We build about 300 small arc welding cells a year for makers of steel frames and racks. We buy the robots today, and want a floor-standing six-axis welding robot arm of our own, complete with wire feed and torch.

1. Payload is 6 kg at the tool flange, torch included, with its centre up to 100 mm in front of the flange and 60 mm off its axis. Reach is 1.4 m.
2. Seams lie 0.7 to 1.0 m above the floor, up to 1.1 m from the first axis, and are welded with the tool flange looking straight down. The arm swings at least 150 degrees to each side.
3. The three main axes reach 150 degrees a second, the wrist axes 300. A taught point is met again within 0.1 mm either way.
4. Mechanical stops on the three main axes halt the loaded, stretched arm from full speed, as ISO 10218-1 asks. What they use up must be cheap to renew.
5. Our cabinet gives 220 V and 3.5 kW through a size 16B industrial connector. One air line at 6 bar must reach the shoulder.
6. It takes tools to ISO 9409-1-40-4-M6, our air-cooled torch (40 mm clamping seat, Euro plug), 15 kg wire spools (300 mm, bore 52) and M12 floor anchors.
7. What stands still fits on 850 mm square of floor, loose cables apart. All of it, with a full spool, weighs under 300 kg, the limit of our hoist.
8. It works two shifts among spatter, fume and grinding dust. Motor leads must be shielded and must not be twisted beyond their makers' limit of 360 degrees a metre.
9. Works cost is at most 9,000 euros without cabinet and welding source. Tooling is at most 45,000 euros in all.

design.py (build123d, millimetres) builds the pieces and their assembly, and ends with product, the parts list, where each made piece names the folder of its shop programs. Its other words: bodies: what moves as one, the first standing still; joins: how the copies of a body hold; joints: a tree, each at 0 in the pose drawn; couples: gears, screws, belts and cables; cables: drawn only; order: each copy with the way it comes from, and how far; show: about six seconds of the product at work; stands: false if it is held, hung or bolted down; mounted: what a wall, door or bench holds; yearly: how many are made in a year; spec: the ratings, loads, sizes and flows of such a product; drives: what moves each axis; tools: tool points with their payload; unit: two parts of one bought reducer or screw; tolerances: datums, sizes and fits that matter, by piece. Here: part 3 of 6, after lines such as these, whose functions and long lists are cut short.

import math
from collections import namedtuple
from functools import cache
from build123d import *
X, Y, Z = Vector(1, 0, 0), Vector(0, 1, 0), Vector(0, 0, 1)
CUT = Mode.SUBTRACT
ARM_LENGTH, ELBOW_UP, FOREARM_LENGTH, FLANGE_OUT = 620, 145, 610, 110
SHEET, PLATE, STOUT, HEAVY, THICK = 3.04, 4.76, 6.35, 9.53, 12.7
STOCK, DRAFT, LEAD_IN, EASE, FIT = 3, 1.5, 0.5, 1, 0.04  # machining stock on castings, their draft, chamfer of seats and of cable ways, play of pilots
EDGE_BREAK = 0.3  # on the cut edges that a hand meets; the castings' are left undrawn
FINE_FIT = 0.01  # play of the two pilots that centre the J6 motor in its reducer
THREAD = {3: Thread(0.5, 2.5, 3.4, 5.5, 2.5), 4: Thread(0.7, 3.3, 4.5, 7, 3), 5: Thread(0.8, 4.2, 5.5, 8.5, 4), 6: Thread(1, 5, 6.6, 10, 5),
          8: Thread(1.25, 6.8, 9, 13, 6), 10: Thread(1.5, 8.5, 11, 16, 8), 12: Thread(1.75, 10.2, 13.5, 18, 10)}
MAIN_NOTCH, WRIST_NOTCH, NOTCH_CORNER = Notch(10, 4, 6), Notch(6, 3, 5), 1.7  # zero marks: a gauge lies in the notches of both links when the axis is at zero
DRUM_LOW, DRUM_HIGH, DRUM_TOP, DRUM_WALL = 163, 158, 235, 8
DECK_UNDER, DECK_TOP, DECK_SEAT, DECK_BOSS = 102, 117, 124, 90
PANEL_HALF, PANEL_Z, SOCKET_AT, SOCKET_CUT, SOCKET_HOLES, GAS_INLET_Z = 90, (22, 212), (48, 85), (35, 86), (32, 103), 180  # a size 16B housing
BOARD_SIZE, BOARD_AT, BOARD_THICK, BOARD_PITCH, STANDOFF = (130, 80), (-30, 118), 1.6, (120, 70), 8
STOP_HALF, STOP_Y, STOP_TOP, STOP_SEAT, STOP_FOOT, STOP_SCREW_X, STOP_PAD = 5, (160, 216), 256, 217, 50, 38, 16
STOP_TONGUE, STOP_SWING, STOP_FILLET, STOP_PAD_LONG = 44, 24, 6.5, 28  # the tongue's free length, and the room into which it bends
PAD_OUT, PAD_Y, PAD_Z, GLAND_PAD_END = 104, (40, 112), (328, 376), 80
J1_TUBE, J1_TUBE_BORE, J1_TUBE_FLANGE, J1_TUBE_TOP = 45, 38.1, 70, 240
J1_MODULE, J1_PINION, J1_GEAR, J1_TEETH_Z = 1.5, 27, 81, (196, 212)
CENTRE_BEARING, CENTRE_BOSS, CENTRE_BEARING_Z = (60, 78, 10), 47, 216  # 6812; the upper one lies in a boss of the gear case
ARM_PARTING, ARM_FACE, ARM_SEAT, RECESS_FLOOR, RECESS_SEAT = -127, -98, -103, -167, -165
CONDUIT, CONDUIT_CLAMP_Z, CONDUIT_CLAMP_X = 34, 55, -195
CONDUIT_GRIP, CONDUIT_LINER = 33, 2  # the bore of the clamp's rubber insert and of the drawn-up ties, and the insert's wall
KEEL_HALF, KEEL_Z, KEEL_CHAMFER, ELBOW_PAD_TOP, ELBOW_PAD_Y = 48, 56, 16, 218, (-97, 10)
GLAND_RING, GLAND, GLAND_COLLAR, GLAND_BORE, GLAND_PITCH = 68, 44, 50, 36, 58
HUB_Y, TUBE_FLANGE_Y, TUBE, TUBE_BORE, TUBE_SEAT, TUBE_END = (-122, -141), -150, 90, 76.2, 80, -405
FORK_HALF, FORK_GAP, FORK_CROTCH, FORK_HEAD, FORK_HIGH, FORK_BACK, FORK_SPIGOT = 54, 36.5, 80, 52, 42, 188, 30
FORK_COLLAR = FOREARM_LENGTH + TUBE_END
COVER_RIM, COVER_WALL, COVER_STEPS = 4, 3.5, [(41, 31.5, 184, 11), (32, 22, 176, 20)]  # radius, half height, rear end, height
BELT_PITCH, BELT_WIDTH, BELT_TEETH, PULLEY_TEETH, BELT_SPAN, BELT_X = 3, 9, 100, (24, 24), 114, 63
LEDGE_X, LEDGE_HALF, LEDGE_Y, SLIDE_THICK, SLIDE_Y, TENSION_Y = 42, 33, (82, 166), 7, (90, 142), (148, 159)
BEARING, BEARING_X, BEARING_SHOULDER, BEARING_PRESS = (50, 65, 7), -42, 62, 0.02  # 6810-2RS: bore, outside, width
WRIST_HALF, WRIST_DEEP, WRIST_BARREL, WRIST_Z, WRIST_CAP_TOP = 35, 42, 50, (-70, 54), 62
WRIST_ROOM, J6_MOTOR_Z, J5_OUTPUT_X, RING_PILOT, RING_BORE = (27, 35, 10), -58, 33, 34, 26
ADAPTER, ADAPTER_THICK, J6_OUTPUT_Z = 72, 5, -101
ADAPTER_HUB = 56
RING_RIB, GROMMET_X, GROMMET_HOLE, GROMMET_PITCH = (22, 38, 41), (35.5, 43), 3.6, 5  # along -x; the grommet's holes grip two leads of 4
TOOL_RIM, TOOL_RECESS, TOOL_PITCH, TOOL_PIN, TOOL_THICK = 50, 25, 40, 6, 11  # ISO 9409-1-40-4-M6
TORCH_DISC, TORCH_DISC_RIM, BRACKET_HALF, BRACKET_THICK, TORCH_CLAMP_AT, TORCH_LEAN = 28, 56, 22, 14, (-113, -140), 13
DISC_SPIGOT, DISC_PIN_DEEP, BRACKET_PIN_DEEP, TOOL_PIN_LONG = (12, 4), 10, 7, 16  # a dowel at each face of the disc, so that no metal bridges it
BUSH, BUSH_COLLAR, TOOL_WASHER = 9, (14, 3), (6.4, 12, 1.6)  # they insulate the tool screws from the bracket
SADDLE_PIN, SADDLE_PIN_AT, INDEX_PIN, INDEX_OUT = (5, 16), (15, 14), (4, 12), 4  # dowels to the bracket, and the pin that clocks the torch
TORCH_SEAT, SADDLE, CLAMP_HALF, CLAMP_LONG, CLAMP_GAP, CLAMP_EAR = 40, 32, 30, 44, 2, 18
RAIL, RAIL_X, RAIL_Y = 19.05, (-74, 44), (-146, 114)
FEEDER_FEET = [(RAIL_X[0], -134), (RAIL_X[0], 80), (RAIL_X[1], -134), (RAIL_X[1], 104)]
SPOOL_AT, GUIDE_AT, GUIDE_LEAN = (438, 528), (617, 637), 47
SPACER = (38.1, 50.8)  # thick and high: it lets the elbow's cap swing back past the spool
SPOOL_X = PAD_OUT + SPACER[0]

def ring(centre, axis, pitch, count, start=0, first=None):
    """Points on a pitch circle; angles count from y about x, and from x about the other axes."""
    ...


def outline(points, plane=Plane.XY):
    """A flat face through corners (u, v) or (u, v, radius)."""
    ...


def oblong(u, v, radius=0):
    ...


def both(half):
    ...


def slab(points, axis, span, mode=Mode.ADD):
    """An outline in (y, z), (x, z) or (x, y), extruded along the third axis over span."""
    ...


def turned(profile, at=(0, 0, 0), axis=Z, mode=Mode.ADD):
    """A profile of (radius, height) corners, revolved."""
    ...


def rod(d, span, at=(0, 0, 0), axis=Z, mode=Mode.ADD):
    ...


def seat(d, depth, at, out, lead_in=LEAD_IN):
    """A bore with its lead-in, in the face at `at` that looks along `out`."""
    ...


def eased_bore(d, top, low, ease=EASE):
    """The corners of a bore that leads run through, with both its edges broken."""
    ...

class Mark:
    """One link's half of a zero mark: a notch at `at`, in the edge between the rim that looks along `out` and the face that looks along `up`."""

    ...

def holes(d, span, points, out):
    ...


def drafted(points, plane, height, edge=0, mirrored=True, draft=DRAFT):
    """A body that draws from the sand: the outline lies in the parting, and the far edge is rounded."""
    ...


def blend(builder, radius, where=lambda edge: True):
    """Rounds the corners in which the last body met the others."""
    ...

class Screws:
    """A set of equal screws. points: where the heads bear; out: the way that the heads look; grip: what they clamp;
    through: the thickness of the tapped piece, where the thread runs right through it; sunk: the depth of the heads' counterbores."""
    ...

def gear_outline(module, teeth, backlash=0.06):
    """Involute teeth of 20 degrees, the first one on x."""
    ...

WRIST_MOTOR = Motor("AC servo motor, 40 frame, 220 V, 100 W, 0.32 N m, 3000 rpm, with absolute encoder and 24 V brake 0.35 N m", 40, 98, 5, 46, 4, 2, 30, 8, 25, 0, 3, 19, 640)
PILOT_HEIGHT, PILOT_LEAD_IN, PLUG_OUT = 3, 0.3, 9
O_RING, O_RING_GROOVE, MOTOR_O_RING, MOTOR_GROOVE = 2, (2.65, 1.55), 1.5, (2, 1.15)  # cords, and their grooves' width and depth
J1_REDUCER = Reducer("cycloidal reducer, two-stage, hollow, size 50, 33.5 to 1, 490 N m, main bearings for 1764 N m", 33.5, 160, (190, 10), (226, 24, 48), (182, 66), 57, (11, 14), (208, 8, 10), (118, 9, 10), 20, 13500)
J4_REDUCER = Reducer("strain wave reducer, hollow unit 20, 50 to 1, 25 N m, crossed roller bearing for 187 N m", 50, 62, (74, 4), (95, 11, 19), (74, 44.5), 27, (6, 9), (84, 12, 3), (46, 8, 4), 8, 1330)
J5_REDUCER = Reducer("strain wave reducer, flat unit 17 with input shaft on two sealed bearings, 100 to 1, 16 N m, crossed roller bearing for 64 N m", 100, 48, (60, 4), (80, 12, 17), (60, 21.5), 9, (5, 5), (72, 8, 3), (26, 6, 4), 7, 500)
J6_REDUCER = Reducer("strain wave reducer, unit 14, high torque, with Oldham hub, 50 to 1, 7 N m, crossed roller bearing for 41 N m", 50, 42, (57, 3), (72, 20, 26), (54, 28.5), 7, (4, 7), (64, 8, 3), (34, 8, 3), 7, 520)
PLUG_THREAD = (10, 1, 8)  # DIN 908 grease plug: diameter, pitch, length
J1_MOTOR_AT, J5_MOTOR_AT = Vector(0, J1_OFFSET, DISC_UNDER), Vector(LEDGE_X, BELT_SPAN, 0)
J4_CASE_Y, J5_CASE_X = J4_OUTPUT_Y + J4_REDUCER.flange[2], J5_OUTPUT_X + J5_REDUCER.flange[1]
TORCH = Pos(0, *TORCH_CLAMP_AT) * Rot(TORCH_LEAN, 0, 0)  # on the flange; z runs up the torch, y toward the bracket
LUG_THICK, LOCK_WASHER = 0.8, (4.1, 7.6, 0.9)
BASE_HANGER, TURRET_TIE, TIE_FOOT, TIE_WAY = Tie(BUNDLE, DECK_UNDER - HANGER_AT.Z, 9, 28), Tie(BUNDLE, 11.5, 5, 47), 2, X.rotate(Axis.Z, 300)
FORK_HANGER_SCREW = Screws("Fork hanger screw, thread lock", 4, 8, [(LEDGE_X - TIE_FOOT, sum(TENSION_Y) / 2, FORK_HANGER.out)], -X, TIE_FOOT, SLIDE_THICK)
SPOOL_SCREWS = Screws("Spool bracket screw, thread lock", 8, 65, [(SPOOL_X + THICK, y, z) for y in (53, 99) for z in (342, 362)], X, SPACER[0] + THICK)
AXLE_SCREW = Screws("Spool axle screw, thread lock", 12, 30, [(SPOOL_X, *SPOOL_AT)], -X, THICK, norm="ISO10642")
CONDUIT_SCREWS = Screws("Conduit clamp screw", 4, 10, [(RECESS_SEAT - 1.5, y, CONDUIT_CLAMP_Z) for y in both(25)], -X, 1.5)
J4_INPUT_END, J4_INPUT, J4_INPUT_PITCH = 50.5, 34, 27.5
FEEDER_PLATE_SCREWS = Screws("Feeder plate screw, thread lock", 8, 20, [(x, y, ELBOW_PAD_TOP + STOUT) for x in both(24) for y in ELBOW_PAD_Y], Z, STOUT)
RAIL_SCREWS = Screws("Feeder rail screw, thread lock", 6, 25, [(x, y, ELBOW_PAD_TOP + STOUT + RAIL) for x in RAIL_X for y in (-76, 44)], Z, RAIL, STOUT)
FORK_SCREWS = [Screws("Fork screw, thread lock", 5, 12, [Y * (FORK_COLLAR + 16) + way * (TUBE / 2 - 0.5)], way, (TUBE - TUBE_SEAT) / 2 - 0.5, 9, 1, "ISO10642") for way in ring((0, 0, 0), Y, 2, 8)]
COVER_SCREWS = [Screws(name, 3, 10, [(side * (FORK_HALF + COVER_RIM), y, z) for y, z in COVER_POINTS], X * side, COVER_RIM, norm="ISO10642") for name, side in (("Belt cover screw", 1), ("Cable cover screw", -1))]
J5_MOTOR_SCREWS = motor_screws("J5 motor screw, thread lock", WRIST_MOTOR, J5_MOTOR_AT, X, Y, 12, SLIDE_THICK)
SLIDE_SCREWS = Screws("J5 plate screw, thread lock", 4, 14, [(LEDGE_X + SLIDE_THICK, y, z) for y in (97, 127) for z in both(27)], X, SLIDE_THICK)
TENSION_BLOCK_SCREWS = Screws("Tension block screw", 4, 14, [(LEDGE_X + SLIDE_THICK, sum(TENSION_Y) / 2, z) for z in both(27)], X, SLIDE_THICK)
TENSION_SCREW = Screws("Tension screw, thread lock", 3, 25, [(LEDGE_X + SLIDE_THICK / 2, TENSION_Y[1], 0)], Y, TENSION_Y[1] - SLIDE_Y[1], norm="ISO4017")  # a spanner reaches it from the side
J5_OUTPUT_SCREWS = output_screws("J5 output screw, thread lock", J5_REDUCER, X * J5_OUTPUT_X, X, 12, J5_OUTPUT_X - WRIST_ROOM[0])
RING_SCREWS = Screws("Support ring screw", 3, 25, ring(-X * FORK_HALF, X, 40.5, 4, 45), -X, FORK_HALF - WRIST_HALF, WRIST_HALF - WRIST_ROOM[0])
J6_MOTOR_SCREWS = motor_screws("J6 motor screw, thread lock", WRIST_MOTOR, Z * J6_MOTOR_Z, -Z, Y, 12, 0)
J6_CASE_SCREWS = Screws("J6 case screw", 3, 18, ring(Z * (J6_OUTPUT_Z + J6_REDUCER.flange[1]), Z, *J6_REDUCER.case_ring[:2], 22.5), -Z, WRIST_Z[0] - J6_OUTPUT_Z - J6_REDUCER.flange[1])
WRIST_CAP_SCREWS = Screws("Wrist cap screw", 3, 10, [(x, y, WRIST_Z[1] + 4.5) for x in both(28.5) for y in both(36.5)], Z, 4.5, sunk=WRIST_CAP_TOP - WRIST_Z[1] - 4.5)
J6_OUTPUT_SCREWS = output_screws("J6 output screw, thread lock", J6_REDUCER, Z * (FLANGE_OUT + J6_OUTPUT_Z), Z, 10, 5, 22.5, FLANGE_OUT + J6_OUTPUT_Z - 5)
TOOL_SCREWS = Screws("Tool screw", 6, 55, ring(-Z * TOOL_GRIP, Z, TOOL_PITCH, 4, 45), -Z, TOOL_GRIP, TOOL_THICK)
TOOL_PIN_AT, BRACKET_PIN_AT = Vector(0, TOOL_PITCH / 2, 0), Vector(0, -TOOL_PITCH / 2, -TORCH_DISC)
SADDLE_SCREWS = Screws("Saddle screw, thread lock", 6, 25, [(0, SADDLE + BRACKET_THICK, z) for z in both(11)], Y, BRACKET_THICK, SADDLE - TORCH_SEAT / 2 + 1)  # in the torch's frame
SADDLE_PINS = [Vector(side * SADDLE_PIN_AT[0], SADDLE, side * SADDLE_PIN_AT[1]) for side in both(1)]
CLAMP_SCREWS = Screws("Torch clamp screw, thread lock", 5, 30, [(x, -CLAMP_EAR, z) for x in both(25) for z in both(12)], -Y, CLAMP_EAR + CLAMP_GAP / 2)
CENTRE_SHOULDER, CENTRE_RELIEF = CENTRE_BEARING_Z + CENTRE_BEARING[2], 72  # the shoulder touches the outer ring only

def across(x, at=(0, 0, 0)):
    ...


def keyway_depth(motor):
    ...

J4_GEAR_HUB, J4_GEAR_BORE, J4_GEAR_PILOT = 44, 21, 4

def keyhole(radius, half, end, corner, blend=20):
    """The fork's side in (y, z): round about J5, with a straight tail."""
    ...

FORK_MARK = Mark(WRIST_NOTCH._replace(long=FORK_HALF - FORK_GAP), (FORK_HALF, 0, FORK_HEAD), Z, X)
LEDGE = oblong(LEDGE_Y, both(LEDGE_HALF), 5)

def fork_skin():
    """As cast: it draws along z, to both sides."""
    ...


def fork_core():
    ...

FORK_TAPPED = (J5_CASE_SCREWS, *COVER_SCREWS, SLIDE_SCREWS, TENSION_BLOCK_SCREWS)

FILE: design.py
def make_wrist_fork():
    end, spigot = FORK_COLLAR + FORK_SPIGOT, TUBE_SEAT / 2 - FIT / 2
    with BuildPart() as fork:
        add(fork_skin())
        add(fork_core(), mode=CUT)
        for span in ((FORK_HALF, FORK_HALF + 6), (-FORK_HALF - 6, -FORK_HALF)):
            slab(oblong((-60, FORK_COLLAR), both(60)), X, span, CUT)
        turned([(0, end + 8), (0, end), (spigot - LEAD_IN, end), (spigot, end - LEAD_IN), (spigot, FORK_COLLAR), (TUBE / 2 + 5, FORK_COLLAR), (TUBE / 2 + 5, end + 8)], axis=Y, mode=CUT)
        seat(J5_REDUCER.flange[0] + 1, FORK_HALF - J5_CASE_X, X * FORK_HALF, X)
        seat(J5_REDUCER.front[0], J5_CASE_X - FORK_GAP + 1, X * J5_CASE_X, X)
        seat(BEARING[1] - BEARING_PRESS, FORK_HALF + BEARING_X, -X * FORK_HALF, -X)
        rod(BEARING_SHOULDER, (-FORK_HALF, 1 - FORK_GAP), axis=X, mode=CUT)
        slab(LEDGE, X, (LEDGE_X, FORK_HALF + 1), CUT)
        FORK_MARK.cut()
        for screws in FORK_TAPPED:
            screws.tapped()
        for screws in FORK_SCREWS:
            screws.tapped(1)
    return fork.part


COVER_STOCK = 2


@cache
def fork_cover_skin():
    with BuildPart() as skin:
        add(drafted(keyhole(FORK_HEAD, FORK_HIGH, FORK_BACK, 6), across(FORK_HALF - COVER_STOCK), COVER_RIM + COVER_STOCK, 1, False, 2))
        for radius, half, end, height in COVER_STEPS:
            add(drafted(keyhole(radius + 1, half + 1, end, 10, 10), across(FORK_HALF), height, 3, False, 5))
        blend(skin, 2, lambda edge: edge.center().X > FORK_HALF + COVER_RIM + 1)
    return skin.part


@cache
def fork_cover_core():
    with BuildPart() as core:
        for radius, half, end, height in COVER_STEPS:
            add(drafted(keyhole(radius + 1.1 - COVER_WALL, half + 1.1 - COVER_WALL, end - COVER_WALL, 7, 13), across(FORK_HALF - COVER_STOCK), height - COVER_WALL + COVER_STOCK, 2, False, 5))
    return core.part


def make_fork_cover():
    with BuildPart() as cover:
        add(fork_cover_skin())
        add(fork_cover_core(), mode=CUT)
        slab(oblong((-60, FORK_COLLAR), both(60)), X, (FORK_HALF - 5, FORK_HALF), CUT)
        COVER_SCREWS[0].clear()
    return cover.part


SLIDE_OUTLINE, TENSION_OUTLINE, SLIDE_TRAVEL = oblong(SLIDE_Y, both(LEDGE_HALF - 0.5), 4), oblong(TENSION_Y, both(LEDGE_HALF - 0.5), 2), (6, 2)  # toward the wrist, to lift the belt over a flange, and away
SLIDE_SLOTS = [oblong((p.Y - 2.25 - SLIDE_TRAVEL[1], p.Y + 2.25 + SLIDE_TRAVEL[0]), (p.Z - 2.25, p.Z + 2.25), 2.25) for p in SLIDE_SCREWS.points]


def make_j5_motor_plate():
    with BuildPart() as plate:
        slab(SLIDE_OUTLINE, X, (LEDGE_X, LEDGE_X + SLIDE_THICK))
        rod(WRIST_MOTOR.pilot, (0, SLIDE_THICK), J5_MOTOR_AT, X, CUT)
        for slot in SLIDE_SLOTS:
            slab(slot, X, (LEDGE_X, LEDGE_X + SLIDE_THICK), CUT)
        J5_MOTOR_SCREWS.tapped()
        TENSION_SCREW.tapped()
    return plate.part


def make_tension_block():
    with BuildPart() as block:
        slab(TENSION_OUTLINE, X, (LEDGE_X, LEDGE_X + SLIDE_THICK))
        TENSION_BLOCK_SCREWS.clear()
        TENSION_SCREW.clear()
        FORK_HANGER_SCREW.tapped()
    return block.part


# ---------------------------------------------------------------- Wrist

def wrist_side():
    with BuildSketch() as side:
        Circle(WRIST_BARREL)
        add(outline(oblong(both(WRIST_DEEP), WRIST_Z)))
        fillet([v for v in side.vertices() if abs(math.hypot(v.X, v.Y) - WRIST_BARREL) < 0.01 and abs(v.Y) > 1], 10)
    return side.face()


WRIST_POCKET = oblong(both(WRIST_ROOM[0]), both(WRIST_ROOM[1]), WRIST_ROOM[2])
WRIST_MARKS = [Mark(WRIST_NOTCH, (WRIST_HALF, -WRIST_BARREL, 0), -Y, X), Mark(WRIST_NOTCH, (0, -WRIST_DEEP, WRIST_Z[0]), -Y, -Z)]


def make_wrist_body():
    with BuildPart() as wrist:
        extrude(across(-WRIST_HALF) * wrist_side(), amount=2 * WRIST_HALF, dir=X)
        slab(WRIST_POCKET, Z, (J6_MOTOR_Z, WRIST_Z[1]), CUT)
        seat(ADAPTER_HUB, J6_MOTOR_Z - WRIST_Z[0] + 1, Z * WRIST_Z[0], -Z)
        seat(J5_REDUCER.output, WRIST_HALF - J5_OUTPUT_X, X * WRIST_HALF, X)
        seat(RING_PILOT, WRIST_HALF - WRIST_ROOM[0], -X * WRIST_HALF, -X)
        J5_OUTPUT_SCREWS.clear()
        for mark in WRIST_MARKS:
            mark.cut()
        for screws in (RING_SCREWS, J6_CASE_SCREWS, WRIST_CAP_SCREWS):
            screws.tapped()
    return wrist.part


WRIST_CAP_OUTLINE, WRIST_CAP_CHAMFER = oblong(both(WRIST_HALF), both(WRIST_DEEP), 3), 2


def make_wrist_cap():
    with BuildPart() as cap:
        slab(WRIST_CAP_OUTLINE, Z, (WRIST_Z[1], WRIST_CAP_TOP))
        chamfer(cap.edges().group_by(Axis.Z)[-1], WRIST_CAP_CHAMFER)
        WRIST_CAP_SCREWS.clear()
    return cap.part


# The ring, along -x from J5: pilot, shoulder, the bearing's seat, and the groove of a DIN 471 circlip 50 x 2
RING_GROOVE = (47, BEARING[2] - BEARING_X, BEARING[2] - BEARING_X + 2.15)
RING_PROFILE = [(RING_PILOT / 2 - FIT / 2 - LEAD_IN, WRIST_HALF - 4), (RING_PILOT / 2 - FIT / 2, WRIST_HALF - 4 + LEAD_IN), (RING_PILOT / 2 - FIT / 2, WRIST_HALF), (BEARING[0] / 2 + 2, WRIST_HALF), (BEARING[0] / 2 + 2, -BEARING_X),
                (BEARING[0] / 2, -BEARING_X), (BEARING[0] / 2, FORK_HALF - LEAD_IN), (BEARING[0] / 2 - LEAD_IN, FORK_HALF)]


def make_support_ring():
    with BuildPart() as journal:
        turned([*RING_PROFILE, *eased_bore(RING_BORE, FORK_HALF, WRIST_HALF - 4)], axis=-X)
        turned(oblong((RING_RIB[0] / 2, RING_BORE / 2), RING_RIB[1:]), axis=-X)
        turned(oblong((RING_GROOVE[0] / 2, BEARING[0]), RING_GROOVE[1:]), axis=-X, mode=CUT)
        RING_SCREWS.clear()
    return journal.part


J6_SEAL, ADAPTER_UNDER, ADAPTER_FLOOR = (8, WRIST_MOTOR.pilot, 7), WRIST_Z[0] - ADAPTER_THICK, WRIST_Z[0] - 2  # the seal is pressed in flush with the floor
ADAPTER_PROFILE = [(ADAPTER / 2, ADAPTER_UNDER), (ADAPTER / 2, WRIST_Z[0]), (ADAPTER_HUB / 2 - FIT / 2, WRIST_Z[0]), (ADAPTER_HUB / 2 - FIT / 2, J6_MOTOR_Z - LEAD_IN), (ADAPTER_HUB / 2 - FIT / 2 - LEAD_IN, J6_MOTOR_Z)]


def make_j6_adapter():
    """It carries both the motor and the reducer, in two seats that are fine-bored in one set-up."""
    with BuildPart() as adapter:
        turned([(0, ADAPTER_UNDER), *ADAPTER_PROFILE, (0, J6_MOTOR_Z)])
        seat(J6_REDUCER.spigot[0], ADAPTER_FLOOR - ADAPTER_UNDER, Z * ADAPTER_UNDER, -Z)
        seat(WRIST_MOTOR.pilot, J6_MOTOR_Z - ADAPTER_FLOOR, Z * ADAPTER_FLOOR, -Z)
        seat(WRIST_MOTOR.pilot, PILOT_HEIGHT, Z * J6_MOTOR_Z, Z, PILOT_LEAD_IN)
        J6_MOTOR_SCREWS.tapped()
        J6_CASE_SCREWS.clear()
    return adapter.part


TOOL_PROFILE = [(TOOL_RIM / 2 - LEAD_IN, 0), (TOOL_RIM / 2, LEAD_IN), (TOOL_RIM / 2, TOOL_THICK - LEAD_IN), (TOOL_RIM / 2 - LEAD_IN, TOOL_THICK)]
TOOL_RECESS_DEPTH, FLANGE_MARK = 5, Mark(WRIST_NOTCH, (0, -TOOL_RIM / 2, 0), -Y, -Z)


def make_tool_flange():
    """It is the lid of the J6 reducer's grease, on the output's O-ring."""
    with BuildPart() as flange:
        turned([(0, 0), *TOOL_PROFILE, (0, TOOL_THICK)])
        FLANGE_MARK.cut()
        seat(TOOL_RECESS, TOOL_RECESS_DEPTH, (0, 0, 0), -Z)
        seat(J6_REDUCER.output, TOOL_THICK - FLANGE_OUT - J6_OUTPUT_Z, Z * TOOL_THICK, Z)
        holes(TOOL_PIN, (0, TOOL_THICK), [TOOL_PIN_AT], Z)
        J6_OUTPUT_SCREWS.clear()
        TOOL_SCREWS.tapped()
    return flange.part


# ---------------------------------------------------------------- Mounts of the welding gear

DISC_PROFILE = [(TORCH_DISC_RIM / 2, -TORCH_DISC), (TORCH_DISC_RIM / 2, -LEAD_IN), (TORCH_DISC_RIM / 2 - LEAD_IN, 0), (TOOL_RECESS / 2 - FIT / 2, 0), (TOOL_RECESS / 2 - FIT / 2, 4 - LEAD_IN), (TOOL_RECESS / 2 - FIT / 2 - LEAD_IN, 4)]
SPIGOT_END = -TORCH_DISC - DISC_SPIGOT[1]
SPIGOT_PROFILE = [(DISC_SPIGOT[0] / 2 - FIT / 2 - LEAD_IN, SPIGOT_END), (DISC_SPIGOT[0] / 2 - FIT / 2, SPIGOT_END + LEAD_IN), (DISC_SPIGOT[0] / 2 - FIT / 2, -TORCH_DISC)]


def make_torch_disc():
    """The insulating flange: it keeps the welding current out of the arm's bearings and earth leads."""
    with BuildPart() as disc:
        turned([(0, SPIGOT_END), *SPIGOT_PROFILE, *DISC_PROFILE, (0, 4)])
        holes(TOOL_PIN + 0.03, (-DISC_PIN_DEEP, 0), [TOOL_PIN_AT], Z)
        holes(TOOL_PIN + 0.03, (0, DISC_PIN_DEEP), [BRACKET_PIN_AT], Z)
        TOOL_SCREWS.clear()
    return disc.part


def on_torch(y, z):
    point = (TORCH * Pos(0, y, z)).position
    return point.Y, point.Z


BRACKET_OUTLINE = [(TORCH_DISC_RIM / 2, -TORCH_DISC, 2), (-88, -TORCH_DISC, 4), (*on_torch(SADDLE, 86), 4), (*on_torch(SADDLE, -24), 2), (*on_torch(SADDLE + BRACKET_THICK, -24), 2),
                   (*on_torch(SADDLE + BRACKET_THICK, 76), 8), (-74, -TORCH_DISC - BRACKET_THICK, 8), (TORCH_DISC_RIM / 2, -TORCH_DISC - BRACKET_THICK, 2)]
BRACKET_LEG_HOLES, BRACKET_LEG_WAY = [(TORCH * Pos(p)).position for p in SADDLE_SCREWS.points], Y.rotate(Axis.X, TORCH_LEAN)
BRACKET_LEG_PINS, BUSH_SEATS = [(TORCH * Pos(p)).position for p in SADDLE_PINS], [p - Z * (TORCH_DISC + BRACKET_THICK) for p in TOOL_SCREWS.mouths]


def make_torch_bracket():
    with BuildPart() as bracket:
        slab(BRACKET_OUTLINE, X, both(BRACKET_HALF))
        holes(BUSH + 0.2, (0, BRACKET_THICK), BUSH_SEATS, Z)
        holes(DISC_SPIGOT[0], (-DISC_SPIGOT[1] - 1, 0), [-Z * TORCH_DISC], Z)
        holes(TOOL_PIN, (-BRACKET_PIN_DEEP, 0), [BRACKET_PIN_AT], Z)
        holes(SADDLE_PIN[0] + 0.03, (0, BRACKET_THICK), BRACKET_LEG_PINS, BRACKET_LEG_WAY)
        holes(SADDLE_SCREWS.thread.clear, (-BRACKET_THICK, 0), BRACKET_LEG_HOLES, BRACKET_LEG_WAY)
    return bracket.part


def clamp_half(back, shoulder, way):
    """One jaw in the torch's frame, in (x, y): its split face toward the other, its back at `back`."""
    with BuildSketch() as jaw:
        add(outline([(-CLAMP_HALF, way * CLAMP_GAP / 2), (CLAMP_HALF, way * CLAMP_GAP / 2), *[(x, way * y, r) for x, y, r in shoulder], (shoulder[-1][0] - 6, way * back, 6), (6 - shoulder[-1][0], way * back, 6), *[(-x, way * y, r) for x, y, r in shoulder[::-1]]]))
        Circle(TORCH_SEAT / 2, mode=CUT)
    return jaw.face()

SADDLE_SHAPE, CLAMP_SHAPE = (SADDLE, [(CLAMP_HALF, SADDLE - 8, 4), (CLAMP_HALF - 3, SADDLE - 5, 0)], 1), (TORCH_SEAT / 2 + 6, [(CLAMP_HALF, CLAMP_EAR, 1), (CLAMP_HALF - 13, CLAMP_EAR, 5)], -1)


def make_torch_saddle():
    with BuildPart() as saddle:
        extrude(Plane.XY.offset(-CLAMP_LONG / 2) * clamp_half(*SADDLE_SHAPE), amount=CLAMP_LONG, dir=Z)
        holes(SADDLE_PIN[0], (-SADDLE_PIN[1] / 2, 0), SADDLE_PINS, Y)
        rod(INDEX_PIN[0], (0, SADDLE), axis=Y, mode=CUT)
        SADDLE_SCREWS.tapped()
        CLAMP_SCREWS.tapped()
    return saddle.part


def make_torch_clamp():
    with BuildPart() as clamp:
        extrude(Plane.XY.offset(-CLAMP_LONG / 2) * clamp_half(*CLAMP_SHAPE), amount=CLAMP_LONG, dir=Z)
        CLAMP_SCREWS.clear()
    return clamp.part


def make_feeder_plate():
    with BuildPart() as plate:
        slab(oblong((RAIL_X[0] - 12, RAIL_X[1] + 12), RAIL_Y, 5), Z, (ELBOW_PAD_TOP, ELBOW_PAD_TOP + STOUT))
        holes(THREAD[6].clear, (0, STOUT), [(x, y, ELBOW_PAD_TOP) for x, y in FEEDER_FEET], Z)
        FEEDER_PLATE_SCREWS.clear()
        RAIL_SCREWS.tapped()
    return plate.part


RAIL_UPRIGHT_HOLES = sorted({y for _, y in FEEDER_FEET} | {p.Y for p in RAIL_SCREWS.points})
RAIL_CROSS_HOLES = [y for y in range(RAIL_Y[0] + 20, RAIL_Y[1], 20) if all(abs(y - other) > 7.5 for other in RAIL_UPRIGHT_HOLES)]


def make_feeder_rail():
    with BuildPart() as rail:
        slab(oblong(both(RAIL / 2), both(RAIL / 2)), Y, RAIL_Y)
        holes(THREAD[6].clear, both(RAIL), [(0, y, 0) for y in RAIL_UPRIGHT_HOLES], Z)
        holes(THREAD[6].clear, both(RAIL), [(0, y, 0) for y in RAIL_CROSS_HOLES], X)
    return rail.part


GUIDE_WAY = Z.rotate(Axis.X, -GUIDE_LEAN)
GUIDE_SCREWS = Screws("Guide holder screw, thread lock", 6, 22, [Vector(SPOOL_X, *GUIDE_AT) + GUIDE_WAY * s for s in both(14)], -X, THICK)
SPOOL_BRACKET = [(PAD_Y[0], PAD_Z[0], 8), (170, PAD_Z[0], 40), (430, 466, 60), (600, 476, 10), (688, 542, 6), (655, 582, 10), (682, 607, 10), (670, 686, 10), (560, 621, 30), (380, 611, 50), (150, PAD_Z[1] + 8, 40), (PAD_Y[0], PAD_Z[1] + 8, 8)]
SPACER_AT = Vector(PAD_OUT + SPACER[0] / 2, 0, sum(PAD_Z) / 2)


def make_spool_spacer():
    with BuildPart() as spacer:
        slab(oblong((PAD_OUT, SPOOL_X), (SPACER_AT.Z - SPACER[1] / 2, SPACER_AT.Z + SPACER[1] / 2)), Y, PAD_Y)
        SPOOL_SCREWS.clear()
    return spacer.part


def make_spool_bracket():
    """Thick enough for a full spool in an emergency stop of J1, and for a hand's push on its far end."""
    with BuildPart() as bracket:
        slab(SPOOL_BRACKET, X, (SPOOL_X, SPOOL_X + THICK))
        chamfer(bracket.faces().filter_by(Axis.X).edges(), EDGE_BREAK)
        AXLE_SCREW.clear()
        SPOOL_SCREWS.clear()
        GUIDE_SCREWS.clear()
    return bracket.part


# ---------------------------------------------------------------- Standard parts

def hexagon(across_flats, span, mode=Mode.ADD):
    return slab([(p.X, p.Y) for p in ring((0, 0, 0), Z, across_flats / math.cos(math.radians(30)), 6)], Z, span, mode)


def block(x, y, z, radius=0, mode=Mode.ADD):
    return slab(oblong(x, y, radius), Z, z, mode)


HEXAGON_HEADS = {3: (5.5, 2)}


@cache
def make_screw(norm, m, length):
    t, tip = THREAD[m], [(0, -length), (0.4 * m, -length), (m / 2, 0.1 * m - length)]
    if norm == "ISO4017":
        flats, high = HEXAGON_HEADS[m]
        with BuildPart() as screw:
            turned([*tip, (m / 2, 0), (0, 0)])
            hexagon(flats, (0, high))
        return screw.part
    head, top, key = {"ISO4762": ([(m / 2, 0), (t.head / 2, 0), (t.head / 2, 0.9 * m), (t.head / 2 - 0.1 * m, m)], m, t.key),
                      "ISO10642": ([(m / 2, -0.62 * m), (1.12 * m, 0)], 0, 0.62 * m),
                      "ISO7380": ([(m / 2, 0), (0.95 * m, 0), (0.95 * m, 0.2 * m, 0.15 * m), (0.4 * m, 0.55 * m)], 0.55 * m, 0.62 * m),
                      "ISO4026": ([(m / 2, 0)], 0, m / 2)}[norm]
    with BuildPart() as screw:
        turned([*tip, *head, (0, top)])
        hexagon(key, (top - (0.55 if norm == "ISO4762" else 0.4) * m, top), CUT)
    return screw.part


NUTS, ANCHOR_WASHER, ANCHOR_UP = {4: (7, 3.2), 6: (10, 5.2), 12: (18, 10.8)}, (13, 24, 2.5), 32


@cache
def make_nut(m, locking=False):
    flats, high = NUTS[m]
    with BuildPart() as nut:
        hexagon(flats, (0, high))
        turned([(m / 2, 0), (flats / 2, 0), (flats, high / 2), (flats / 2, high), (m / 2, high)], mode=Mode.INTERSECT)
        if locking:
            turned([(m / 2, high), (0.47 * flats, high), (0.47 * flats, high + 0.2 * m), (0.4 * flats, high + 0.3 * m), (m / 2, high + 0.3 * m)])  # nylon insert
    return nut.part


@cache
def make_ring(bore, outside, high):
    with BuildPart() as washer:
        turned(oblong((bore / 2, outside / 2), (0, high)))
    return washer.part


@cache
def make_pin(d, length):
    with BuildPart() as pin:
        turned([(0, 0), (0.4 * d, 0), (d / 2, 0.1 * d), (d / 2, length - 0.1 * d), (0.4 * d, length), (0, length)])
    return pin.part


@cache
def make_standoff():
    with BuildPart() as standoff:
        hexagon(5.5, (0, STANDOFF))
        rod(3, (0, STANDOFF), mode=CUT)
    return standoff.part


@cache
def make_grease_plug():
    with BuildPart() as plug:
        rod(PLUG_THREAD[0], (-PLUG_THREAD[2], 0))
        rod(14, (0, 3))
        hexagon(5, (-2, 3), CUT)
    return plug.part


@cache
def make_earth_lug():
    with BuildPart() as lug:
        rod(8, (0, LUG_THICK))
        block((0, 7.1), both(1.7), (0, LUG_THICK))
        turned(oblong((1.2, 2), (6.5, 11.3)), (0, 0, 2), X)
        rod(4.3, (0, LUG_THICK), mode=CUT)
    return lug.part


def make_cable_hanger(t):
    """Its foot lies on z = 0, and its loop about y."""
    r = t.bundle / 2
    with BuildPart() as hanger:
        turned(oblong((r, r + 1.5), both(t.wide / 2)), Z * t.high, Y)
        slab([(r + 0.5, t.high), (r + 3.5, t.high), (r + 3.5, TIE_FOOT), (t.out + 6, TIE_FOOT), (t.out + 6, 0), (r + 0.5, 0)], Y, both(4.5))
        rod(THREAD[4].clear, (0, TIE_FOOT), X * t.out, mode=CUT)
    return hanger.part


def make_cable_tie(t):
    """Its loop lies about z, and its foot on z = 0."""
    r, top = t.bundle / 2, t.high + t.wide / 2
    with BuildPart() as tie:
        turned(oblong((r, r + 1.5), (top - t.wide, top)))
        slab([(r + 0.5, top - 3), (t.out - 9, top - 3), (t.out - 9, 0), (t.out + 6, 0), (t.out + 6, TIE_FOOT), (t.out - 6, TIE_FOOT), (t.out - 6, top), (r + 0.5, top)], Y, both(4.5))
        rod(THREAD[4].clear, (0, TIE_FOOT), X * t.out, mode=CUT)
    return tie.part


def make_wrist_grommet():
    """Along -x from J5. It is slit to take the J6 motor's leads, and closes on them as it is pushed over the support ring's rib."""
    (rib, low, high), (near, far), r = RING_RIB, GROMMET_X, RING_BORE / 2
    with BuildPart() as grommet:
        turned([(0, near), (r - 1.5, near), (r - 0.2, low - 0.5), (r - 0.2, low), (rib / 2, low), (rib / 2, high), (r - 0.2, high), (r - 0.2, far, 1), (0, far)], axis=-X)
        holes(GROMMET_HOLE, GROMMET_X, [Z * z for z in both(GROMMET_PITCH / 2)], -X)
    return grommet.part


@cache
def make_o_ring(bore, cord=O_RING):
    with BuildPart() as seal:
        Torus(bore / 2 + cord / 2, cord / 2)
    return seal.part


def lip_seal(bore, outside, wide, z=0):
    """Its back lies on z; the lip is toward the grease, above, and is drawn into the shaft that spreads it."""
    r, h = bore / 2, (outside - bore) / 2
    turned([(r + a * h, z + b * wide) for a, b in [(0.93, 0), (1, 0.1), (1, 0.9), (0.93, 1), (0.74, 1), (0.72, 0.28), (0.34, 0.28), (0.34, 0.95), (0.22, 0.95), (-0.12, 0.72), (0.2, 0.28), (0.22, 0)]])


def make_shaft_seal(size):
    with BuildPart() as seal:
        lip_seal(*size)
    return seal.part


BALL, BALLS, BEARING_LIP = 4, 26, 0.35


def make_bearing_ring(side):
    """side: -1 the inner ring, 1 the outer."""
    middle, wide = (BEARING[0] + BEARING[1]) / 4, BEARING[2]
    with BuildPart() as race:
        turned(oblong(sorted((middle + side * 1.3, BEARING[side > 0] / 2)), (0, wide)))
        with Locations((0, 0, wide / 2)):
            Torus(middle, BALL / 2 + 0.02, mode=CUT)
    return race.part


def make_bearing_balls():
    middle, wide = (BEARING[0] + BEARING[1]) / 4, BEARING[2]
    with BuildPart() as balls:
        turned(oblong((middle - 0.6, middle + 0.6), (wide / 2 - 0.5, wide / 2 + 0.5)))
        with Locations(*ring((0, 0, wide / 2), Z, 2 * middle, BALLS, 7)):
            Sphere(BALL / 2)
    return balls.part


def make_bearing_seals():
    """Their lips press on the inner ring."""
    middle, wide = (BEARING[0] + BEARING[1]) / 4, BEARING[2]
    with BuildPart() as seals:
        for z in (0.3, wide - 1.1):
            turned(oblong((middle - 1.3 - BEARING_LIP, middle + 1.3), (z, z + 0.8)))
    return seals.part


@cache
def make_insulating_bush():
    """Its collar lies on z = 0, and its sleeve below."""
    (collar, high), bore, end = BUSH_COLLAR, TOOL_WASHER[0] / 2, 0.2 - BRACKET_THICK
    with BuildPart() as bush:
        turned([(bore, end), (BUSH / 2, end), (BUSH / 2, 0), (collar / 2, 0), (collar / 2, high), (bore, high)])
    return bush.part


def make_circlip():
    inner, wide, lug, gap = RING_GROOVE[0] / 2, 5.1, 6.9, 6.3
    with BuildPart() as clip:
        with BuildSketch():
            with Locations((0, 0.2 * wide)):
                Circle(inner + 0.8 * wide)
            Rectangle(gap + 10, inner + lug - 1, align=(Align.CENTER, Align.MAX))
            Circle(inner, mode=CUT)
            Rectangle(gap, 2 * inner, align=(Align.CENTER, Align.MAX), mode=CUT)
            with Locations(*[(x, -inner - 2.7) for x in both(gap / 2 + 2.5)]):
                Circle(1.25, mode=CUT)
        extrude(amount=2)
    return clip.part


# ---------------------------------------------------------------- Servo motors

Inside = namedtuple("Inside", "front_bearing stator rear_bearing brake cap plug race bore")


def inside(m):
    """Where a motor's parts lie along it, and the diameters of its bearings and its frame's bore."""
    def span(a, b):
        return round(-b * m.length, 1), round(-a * m.length, 1)
    return Inside(span(0.03, 0.1), span(0.16, 0.56), span(0.6, 0.66), span(0.68, 0.8), span(0.8, 1), span(0.84, 0.97), 2 * m.shaft + 4, round(0.86 * m.size))


@cache
def make_motor_housing(m):
    i, head, pilot = inside(m), THREAD[m.m].head, m.pilot / 2 - (FINE_FIT if m is WRIST_MOTOR else FIT) / 2
    with BuildPart() as housing:
        block(both(m.size / 2), both(m.size / 2), (-m.flange, 0))
        rod(m.pitch + head + 2, (-m.flange, 0), mode=Mode.INTERSECT)
        with BuildSketch(Plane.XY.offset(i.cap[1])):
            RegularPolygon(m.size / 2, 8, major_radius=False, rotation=22.5)
            with PolarLocations(m.pitch / 2, 4, 45):
                Circle(head / 2 + 0.75, mode=CUT)
        extrude(amount=-i.cap[1] - m.flange)
        turned([(0, 0), (pilot, 0), (pilot, PILOT_HEIGHT - PILOT_LEAD_IN), (pilot - PILOT_LEAD_IN, PILOT_HEIGHT), (0, PILOT_HEIGHT)])
        rod(m.shaft + 1, (i.cap[1], PILOT_HEIGHT), mode=CUT)
        rod(i.race, (i.rear_bearing[0], i.front_bearing[1]), mode=CUT)
        rod(i.bore, (i.rear_bearing[1], i.front_bearing[0]), mode=CUT)
        rod(i.bore, i.brake, mode=CUT)
        holes(THREAD[m.m].clear, (-m.flange, 0), ring((0, 0, 0), Z, m.pitch, m.count, 45), Z)
    return housing.part


@cache
def make_motor_stator(m):
    i, gap, turns = inside(m), m.rotor / 2 + 0.5, 0.03 * m.length
    with BuildPart() as stator:
        turned(oblong((gap, i.bore / 2), i.stator))
        turned(oblong((gap + 1.5, i.bore / 2 - 2), (i.stator[0] - turns, i.stator[1] + turns), 1))  # end windings
    return stator.part


@cache
def make_motor_rotor(m):
    i, r, end, disc = inside(m), m.shaft / 2 - 0.005, m.shaft_length, sum(inside(m).brake) / 2
    with BuildPart() as rotor:
        turned([(0, i.plug[1] - 4), (r, i.plug[1] - 4), (r, end - LEAD_IN), (r - LEAD_IN, end), (0, end)])
        rod(m.rotor, i.stator)
        rod(i.bore - 10, (disc + 1, disc + 3))  # brake disc
        rod(0.5 * m.size, (i.plug[1] - 4, i.plug[1] - 3))  # code disc
        if m.key:
            slab(oblong(both(m.key / 2 - 0.02), (8, end - 2), m.key / 2 - 0.1), X, (r - 2, keyway_depth(m) - 0.3))
        else:
            block((r - FLAT, r + 1), both(r), (end - 11, end), mode=CUT)
        rod(m.centre, (end - 2.5 * m.centre, end), mode=CUT)
    return rotor.part


@cache
def make_motor_bearings(m):
    i = inside(m)
    with BuildPart() as bearings:
        for span in (i.front_bearing, i.rear_bearing):
            turned(oblong((m.shaft / 2 + 0.01, i.race / 2), span, 0.3))
    return bearings.part


@cache
def make_motor_brake(m):
    i = inside(m)
    disc = sum(i.brake) / 2
    with BuildPart() as brake:
        turned(oblong((m.shaft / 2 + 1, i.bore / 2), i.brake))
        rod(i.bore - 8, (disc + 0.8, disc + 3.2), mode=CUT)
    return brake.part


@cache
def make_motor_encoder(m):
    i, r = inside(m), 0.4 * m.size
    with BuildPart() as encoder:
        turned([(0, i.cap[0]), (r, i.cap[0], 0.06 * m.size), (r + 1, i.cap[1]), (0, i.cap[1])])
        rod(i.bore + 1, (i.cap[1] - 2, i.cap[1]))
        block((0, m.size / 2), both(0.26 * m.size), i.plug, 1)
        rod(0.5 * m.size + 2, (i.plug[1] - 4.5, i.cap[1]), mode=CUT)
    return encoder.part


def plug_at(m, side):
    """Where a lead leaves its plug, toward the flange. One plug is for power and brake, the other for the encoder."""
    return Vector(m.size / 2 + PLUG_OUT / 2, side * 0.13 * m.size, inside(m).plug[1])


@cache
def make_motor_plugs(m):
    with BuildPart() as plugs:
        for side in both(1):
            y = plug_at(m, side).Y
            block((m.size / 2, m.size / 2 + PLUG_OUT), (y - 0.11 * m.size, y + 0.11 * m.size), inside(m).plug, 1.5)
    return plugs.part


# ---------------------------------------------------------------- Reducers

FLAT = 0.5
INPUT_GEAR, INPUT_GEAR_END, CENTRE_SLEEVE = 34, 5, 64
INPUT_BEARING, INPUT_BEARING_Z = (8, 16, 5), (2.5, 18.2)  # 688-2RS: they carry the belt's pull on the J5 reducer's shaft
Works = namedtuple("Works", "cycloidal bore seal race front rear length")


def works(r):
    """The radius of the case's bore, the seal's width, the radius of the output's race, and where the main bearings lie."""
    cycloidal, length = r.name.startswith("cycloidal"), r.spigot[1]
    bore, seal = min(r.front[0], r.spigot[0]) / 2 - (5 if cycloidal else 3), 5 if cycloidal else 2.5
    start = r.front[1] + seal + 1
    return Works(cycloidal, bore, seal, bore - r.bearing[0], (start, start + r.bearing[1]), (length - 9 - r.bearing[1], length - 9), length)


def o_ring_bores(r):
    """In the output face, and in the case's flange; both lie between the grease and the screws."""
    pitch, _, m = r.output_ring
    return round(pitch - THREAD[m].clear - 8), r.spigot[0] + 1


def groove(bore, z, way):
    turned(oblong((bore / 2 - 0.35, bore / 2 - 0.35 + O_RING_GROOVE[0]), sorted((z, z + way * O_RING_GROOVE[1]))), mode=CUT)


@cache
def make_reducer_case(r, start=0, rear_bore=0):
    w, (flange, low, high), (pitch, count, m) = works(r), r.flange, r.case_ring
    front, spigot = r.front[0] / 2 - FIT / 2, r.spigot[0] / 2 - (FINE_FIT if r is J6_REDUCER else FIT) / 2
    with BuildPart() as case:
        turned([(w.bore, r.front[1]), (front - LEAD_IN, r.front[1]), (front, r.front[1] + LEAD_IN), (front, low), (flange / 2, low), (flange / 2, high), (spigot, high), (spigot, w.length - LEAD_IN), (spigot - LEAD_IN, w.length), (w.bore, w.length)])
        if w.cycloidal:
            turned(oblong((w.bore - 4, w.bore), (w.front[1], w.rear[0])))  # pin ring
        else:
            turned(oblong((w.bore - 5.7, w.bore), (max(w.front[1], w.length - 13), w.length)))  # circular spline
            if rear_bore:
                turned(oblong((rear_bore / 2, w.bore), (w.length - 2.5, w.length)))
        if r is J5_REDUCER:  # closed behind, so that its flange needs no O-ring
            turned(oblong((rear_bore / 2, rear_bore / 2 + 2.5), (INPUT_BEARING_Z[1], INPUT_BEARING_Z[1] + INPUT_BEARING[2])))
        else:
            groove(o_ring_bores(r)[1], high, -1)
        holes(THREAD[m].clear, (low, high), ring((0, 0, 0), Z, pitch, count, start), Z)
    return case.part


def sun(r):
    return CENTRE_SLEEVE if r is J1_REDUCER else INPUT_GEAR


def crank_circle(r):
    return sun(r) / 2 + works(r).bore - 1.5


def output_points(r, start):
    return ring((0, 0, 0), Z, *r.output_ring[:2], start)


@cache
def make_reducer_output(r, start=0):
    w, rim = works(r), r.output / 2 - FIT / 2
    with BuildPart() as output:
        turned([(r.bore / 2, 0), (rim - LEAD_IN, 0), (rim, LEAD_IN), (rim, w.front[0]), (w.race, w.front[0]), (w.race, w.front[1]), (r.bore / 2, w.front[1])])
        if w.cycloidal:
            turned(oblong((CENTRE_BEARING[1] / 2 if r is J1_REDUCER else r.bore / 2, w.race), w.rear))
            with Locations(*ring((0, 0, w.front[1]), Z, crank_circle(r), 3, 60)):
                Cylinder(7, w.rear[0] - w.front[1], align=(Align.CENTER, Align.CENTER, Align.MIN))
            holes(12, (w.front[1] - 3, w.length), ring((0, 0, 0), Z, crank_circle(r), 3), Z)
        else:
            turned(oblong((w.bore - 6.5, w.bore - 6), (w.front[1] - 1, w.length - 3.5)))  # flexspline
        if r is J5_REDUCER:
            rod(INPUT_BEARING[1], (INPUT_BEARING_Z[0], w.front[1]), mode=CUT)
        groove(o_ring_bores(r)[0], 0, 1)
        holes(r.output_ring[2], (0, r.thread_depth), output_points(r, start), Z)
    return output.part


@cache
def make_reducer_bearings(r):
    w = works(r)
    with BuildPart() as bearings:
        for low, high in (w.front, w.rear)[:1 + w.cycloidal]:
            turned(oblong((w.race + 0.02, w.bore), (low + (0.2 if low == w.front[0] else 0), high), 0.5))
    return bearings.part


@cache
def make_reducer_seal(r):
    with BuildPart() as seal:
        lip_seal(r.output - FIT, 2 * works(r).bore, works(r).seal, r.front[1])
    return seal.part


@cache
def make_cycloid_discs(r):
    w = works(r)
    middle = (w.front[1] + w.rear[0]) / 2
    with BuildPart() as discs:
        for throw, span in ((1, (w.front[1] + 0.3, middle)), (-1, (middle, w.rear[0] - 0.3))):
            rod(2 * w.bore - 10.6, span, (throw, 0, 0))
        rod(r.bore + 2, (0, w.length), mode=CUT)
        holes(18, (0, w.length), ring((0, 0, 0), Z, crank_circle(r), 3, 60), Z)
        holes(12, (0, w.length), ring((0, 0, 0), Z, crank_circle(r), 3), Z)
    return discs.part


@cache
def make_cranks(r):
    """Three crankshafts, each with its planet gear."""
    w = works(r)
    with BuildPart() as cranks:
        for at in ring((0, 0, 0), Z, crank_circle(r), 3):
            rod(12, (w.front[1] - 3, w.length - 8), at)
            rod(crank_circle(r) - sun(r) - 0.6, (w.length - 8, w.length - 1), at)
    return cranks.part


def make_centre_gear():
    low, high = (z - DECK_SEAT for z in J1_TEETH_Z)
    w = works(J1_REDUCER)
    with BuildPart() as gear:
        rod(CENTRE_BEARING[0] - 0.02, (w.rear[1] - CENTRE_BEARING[2] - 2, low))
        rod(CENTRE_SLEEVE, (w.rear[1] + 0.05, low))
        rod(CENTRE_SLEEVE, (w.rear[1] - CENTRE_BEARING[2] - 2, w.rear[1] - CENTRE_BEARING[2] - 0.05))  # snap ring
        extrude(Plane.XY.offset(low) * gear_outline(J1_MODULE, J1_GEAR), amount=high - low, dir=Z)
        rod(CENTRE_SLEEVE, (high, CENTRE_BEARING_Z - DECK_SEAT - 0.05))
        rod(CENTRE_BEARING[0] - 0.02, (high, CENTRE_SHOULDER - DECK_SEAT))
        rod(J1_TUBE + 4, (0, CENTRE_SHOULDER - DECK_SEAT), mode=CUT)
    return gear.part


def make_input_gear(m):
    """On the motor's shaft, in the motor's frame."""
    with BuildPart() as gear:
        rod(INPUT_GEAR, (4, m.shaft_length + INPUT_GEAR_END))
        seat(m.shaft, m.shaft_length - 4, Z * 4, -Z)
        block((0, keyway_depth(m)), both(m.key / 2 - 0.02), (4, m.shaft_length), mode=CUT)  # DIN 6885 keyway, P9
        rod(THREAD[m.centre].clear, (4, m.shaft_length + INPUT_GEAR_END), mode=CUT)
    return gear.part


def cam(r):
    """The wave generator's cam, inside the flexspline."""
    w = works(r)
    rod(2 * w.bore - 13.2, (max(w.front[1] + 1, w.length - 12), w.length - 3.5))


def make_j4_wave_generator():
    w = works(J4_REDUCER)
    with BuildPart() as generator:
        rod(J4_REDUCER.bore - 0.1, (2, w.front[1] + 1))
        rod(J4_INPUT - FIT, (w.front[1] + 1, J4_INPUT_END))
        cam(J4_REDUCER)
        rod(J4_GEAR_BORE, (0, J4_INPUT_END), mode=CUT)
        holes(3, (J4_INPUT_END - 6, J4_INPUT_END), ring((0, 0, 0), Z, J4_INPUT_PITCH, 6), Z)
    return generator.part


PULLEY_FACE, PULLEY_FLANGE = 10.3, 1.2
PULLEY_END = BELT_X + PULLEY_FACE / 2 + PULLEY_FLANGE


def make_j5_wave_generator():
    end, r = PULLEY_END - J5_OUTPUT_X, WRIST_MOTOR.shaft / 2 - 0.005
    with BuildPart() as generator:
        rod(2 * r, (INPUT_BEARING_Z[0], end))
        rod(2 * r + 2, (INPUT_BEARING_Z[0] + INPUT_BEARING[2] + 0.05, INPUT_BEARING_Z[1] - 0.05))
        cam(J5_REDUCER)
        block((r - FLAT, r + 1), both(r), (end - 11, end), mode=CUT)
    return generator.part


J6_SHAFT_END, J6_HUB_END = J6_MOTOR_Z - WRIST_MOTOR.shaft_length - J6_OUTPUT_Z, 3


# An Oldham coupling lets the cam float on the hub and find the flexspline's middle: the slider's tongues run in the cam along y, and in the hub's flange along x.
OLDHAM_HUB, OLDHAM, OLDHAM_FLOAT, OLDHAM_Z, OLDHAM_TONGUE = 14, 22, 0.2, (22.5, 25.5, 27.5), (4, 1.2)


def oldham_tongues(play=0):
    """Below the slider, and above it."""
    (wide, high), (low, top, _) = OLDHAM_TONGUE, OLDHAM_Z
    return (both((wide + play) / 2), both(OLDHAM / 2 + 5 * play), (low - high - play, low)), (both(OLDHAM / 2 + 5 * play), both((wide + play) / 2), (top, top + high + play))


def make_j6_wave_generator():
    with BuildPart() as generator:
        cam(J6_REDUCER)
        rod(OLDHAM_HUB + 2 * OLDHAM_FLOAT, (0, OLDHAM_Z[2]), mode=CUT)
        rod(OLDHAM + 4 * OLDHAM_FLOAT, (OLDHAM_Z[0], OLDHAM_Z[2]), mode=CUT)
        block(*oldham_tongues(FIT)[0], mode=CUT)
    return generator.part


def make_j6_oldham_slider():
    with BuildPart() as slider:
        rod(OLDHAM, OLDHAM_Z[:2])
        for tongue in oldham_tongues():
            block(*tongue)
        turned(oblong((OLDHAM_HUB / 2 + OLDHAM_FLOAT, OLDHAM / 2), (0, OLDHAM_Z[2])), mode=Mode.INTERSECT)
    return slider.part


def make_j6_oldham_hub():
    r, low, (_, flange, top) = WRIST_MOTOR.shaft / 2, J6_SHAFT_END - J6_HUB_END, OLDHAM_Z
    with BuildPart() as hub:
        rod(OLDHAM, (flange, top))
        block(*oldham_tongues(FIT)[1], mode=CUT)
        rod(OLDHAM_HUB, (low, top))
        rod(OLDHAM_HUB + 3, (low + 0.4, low + 1.4))  # snap ring
        rod(2 * r, (J6_SHAFT_END, top), mode=CUT)
        block((r - FLAT, r + 1), both(r), (J6_SHAFT_END, top))
        rod(THREAD[3].clear, (0, top), mode=CUT)
    return hub.part


# ---------------------------------------------------------------- Belt drive of J5, HTD 3M

BELT_BACK, BELT_LAND, BELT_TOOTH = 0.8, 0.38, [(0.35, 1.15), (0.65, 0.94), (0.88, 0.55), (1.1, 0)]
PULLEY_RADII = [teeth * BELT_PITCH / (2 * math.pi) for teeth in PULLEY_TEETH]
BELT_LEAN = math.asin((PULLEY_RADII[0] - PULLEY_RADII[1]) / BELT_SPAN)
BELT_RUN = BELT_SPAN * math.cos(BELT_LEAN)
PULLEY_RIM, PULLEY_SCREW = 26, 6


def on_belt(s, h):
    """The point s along the loop, clockwise from the top of the motor's pulley, and h outside the pitch line."""
    (small, large), a = PULLEY_RADII, BELT_LEAN
    wrap = large * (math.pi - 2 * a)
    if s < BELT_RUN:
        return (small + h) * math.sin(a) + s * math.cos(a), (small + h) * math.cos(a) - s * math.sin(a)
    if s < BELT_RUN + wrap:
        turn = math.pi / 2 - a - (s - BELT_RUN) / large
        return BELT_SPAN + (large + h) * math.cos(turn), (large + h) * math.sin(turn)
    s -= BELT_RUN + wrap
    if s < BELT_RUN:
        return BELT_SPAN + (large + h) * math.sin(a) - s * math.cos(a), -(large + h) * math.cos(a) + s * math.sin(-a)
    turn = a - math.pi / 2 - (s - BELT_RUN) / small
    return (small + h) * math.cos(turn), (small + h) * math.sin(turn)


def make_belt():
    half = [(u, -BELT_LAND - depth) for u, depth in BELT_TOOTH]
    teeth = [on_belt((k + 0.5) * BELT_PITCH + u, h) for k in range(BELT_TEETH) for u, h in [(-u, h) for u, h in half[::-1]] + half]
    (x1, y1), (x2, y2), (small, large) = on_belt(0, BELT_BACK), on_belt(BELT_RUN, BELT_BACK), PULLEY_RADII
    with BuildPart() as belt:
        with BuildSketch():
            with BuildLine():
                Line((x1, y1), (x2, y2))
                ThreePointArc((x2, y2), (BELT_SPAN + large + BELT_BACK, 0), (x2, -y2))
                Line((x2, -y2), (x1, -y1))
                ThreePointArc((x1, -y1), (-small - BELT_BACK, 0), (x1, y1))
            make_face()
            Polygon(*teeth[::-1], align=None, mode=CUT)
        extrude(amount=BELT_WIDTH / 2, both=True)
    return belt.part


def make_pulley(k):
    """k: 0 the motor's, 1 the reducer's. The set screw lies on +x, where the belt's own x is -x."""
    r, rim, out = PULLEY_RADII[k], PULLEY_RADII[k] - BELT_LAND, PULLEY_FACE / 2 + PULLEY_FLANGE
    first = math.degrees(math.pi / 2 - BELT_LEAN + (BELT_PITCH / 2 if k == 0 else BELT_RUN - BELT_PITCH / 2) / r) + 180
    with BuildPart() as pulley:
        with BuildSketch():
            Circle(rim)
            with PolarLocations(rim, PULLEY_TEETH[k], first):
                RectangleRounded(2.56, 2, 0.88, mode=CUT)
        extrude(amount=PULLEY_FACE / 2, both=True)
        for span in ((-out, -PULLEY_FACE / 2), (PULLEY_FACE / 2, out)):
            rod(PULLEY_RIM, span)
        rod(WRIST_MOTOR.shaft, both(out), mode=CUT)
        rod(3, (0, rim + 1), axis=X, mode=CUT)
    return pulley.part


# ---------------------------------------------------------------- Fittings

def make_stop_pad():
    with BuildPart() as pad:
        block((0, STOP_PAD), (STOP_Y[0], STOP_Y[0] + STOP_PAD_LONG), (DRUM_TOP + 1, STOP_TOP), 1)
    return pad.part


def make_socket_housing():
    """It stands on the plate, z = 0, and its insert reaches through."""
    with BuildPart() as housing:
        block(both(56.5), both(21.5), (0, 4), 4)
        block(both(46.5), both(21.5), (4, 28), 4)
        block(both(SOCKET_CUT[1] / 2 - 2), both(SOCKET_CUT[0] / 2 - 1), (-18, 0), 2)
        holes(THREAD[4].clear, (0, 4), [(x, y, 0) for x in both(SOCKET_HOLES[1] / 2) for y in both(SOCKET_HOLES[0] / 2)], Z)
        for y in both(23.5):  # locking levers
            block(both(36), (y - 2, y + 2), (14, 27), 1)
    return housing.part


def make_socket_hood():
    with BuildPart() as hood:
        slab([(-46.5, 28), (46.5, 28), (44, 78, 8), (26, 98, 8), (-26, 98, 8), (-44, 78, 8)], Y, both(21.5))
        hexagon(36, (98, 108))
        turned([(0, 108), (17, 108), (17, 120, 6), (0, 120)])
    return hood.part


def make_gas_inlet():
    with BuildPart() as inlet:
        rod(PLUG_THREAD[0], (-PLUG_THREAD[2], 0))
        hexagon(14, (0, 7))
        rod(12, (7, 20))
        rod(6, (-PLUG_THREAD[2], 20), mode=CUT)
    return inlet.part


UNION_HIGH = 15


@cache
def make_grease_union():
    with BuildPart() as union:
        rod(PLUG_THREAD[0], (-PLUG_THREAD[2], 0))
        turned([(0, 0), (6.5, 0), (6.5, UNION_HIGH - 3), (5, UNION_HIGH - 3), (5, UNION_HIGH), (0, UNION_HIGH)])
        rod(6, (3, UNION_HIGH), mode=CUT)
        hexagon(4, (-PLUG_THREAD[2], 3), CUT)
    return union.part


def make_grease_outlet():
    with BuildPart() as outlet:
        rod(PLUG_THREAD[0], (-PLUG_THREAD[2], 0))
        hexagon(14, (0, 6))
        turned([(0, 6), (6, 6), (6, 14, 1.5), (0, 14)])  # cap
        rod(6, (-PLUG_THREAD[2], 11), mode=CUT)
    return outlet.part


GAS_ELBOW = (21, 13)  # reach and height of its mouth


def make_gas_elbow():
    reach, high = GAS_ELBOW
    with BuildPart() as elbow:
        rod(PLUG_THREAD[0], (-PLUG_THREAD[2], 0))
        hexagon(14, (0, 5))
        turned([(0, 5), (6.5, 5), (6.5, high + 7, 3), (0, high + 7)])
        rod(12, (0, reach), Z * high, X)
        rod(4, (-PLUG_THREAD[2], high), mode=CUT)
        rod(6, (-3, reach), Z * high, X, CUT)
    return elbow.part

def make_conduit_gland(out):
    """Its collar lies under z = 0, in the casting's recess."""
    with BuildPart() as gland:
        turned([(CONDUIT / 2 + 0.5, -3), (GLAND_COLLAR / 2 - 0.2, -3), (GLAND_COLLAR / 2 - 0.2, 0), (GLAND / 2, 0), (GLAND / 2, out - 13), (GLAND / 2 - 1.5, out - 12), (GLAND / 2 - 1.5, out - 10), (GLAND / 2, out - 9), (GLAND / 2, out - 2), (GLAND / 2 - 2, out), (CONDUIT / 2 + 0.5, out)])
    return gland.part


SADDLE_WIDE = 9.6


def make_conduit_saddle():
    r, wide, thick, foot = CONDUIT_GRIP / 2 + CONDUIT_LINER, SADDLE_WIDE, CONDUIT_SCREWS.grip, CONDUIT_SCREWS.points[1].Y
    with BuildPart() as saddle:
        slab(oblong((CONDUIT_CLAMP_X - r - thick, RECESS_SEAT + 30), both(r + thick), r + thick - 0.1), Z, both(wide / 2))
        block((RECESS_SEAT, RECESS_SEAT + 40), both(40), both(wide), mode=CUT)
        slab(oblong(both(foot + wide / 2), both(wide / 2), wide / 2 - 0.1), X, (RECESS_SEAT - thick, RECESS_SEAT))
        slab(oblong((CONDUIT_CLAMP_X - r, RECESS_SEAT + 30), both(r), r - 0.1), Z, both(wide), CUT)
        holes(THREAD[4].clear, (-thick, 0), [(RECESS_SEAT, y, 0) for y in both(foot)], X)
    return saddle.part


def make_conduit_insert():
    """It is slit to go round the conduit, fills the saddle down to the arm, and bites into the corrugations."""
    r = CONDUIT_GRIP / 2 + CONDUIT_LINER
    with BuildPart() as insert:
        slab([(RECESS_SEAT, -r), (RECESS_SEAT, r), (CONDUIT_CLAMP_X - r, r, r - 0.1), (CONDUIT_CLAMP_X - r, -r, r - 0.1)], Z, both(SADDLE_WIDE / 2))
        rod(CONDUIT_GRIP, both(SADDLE_WIDE), X * CONDUIT_CLAMP_X, mode=CUT)
    return insert.part
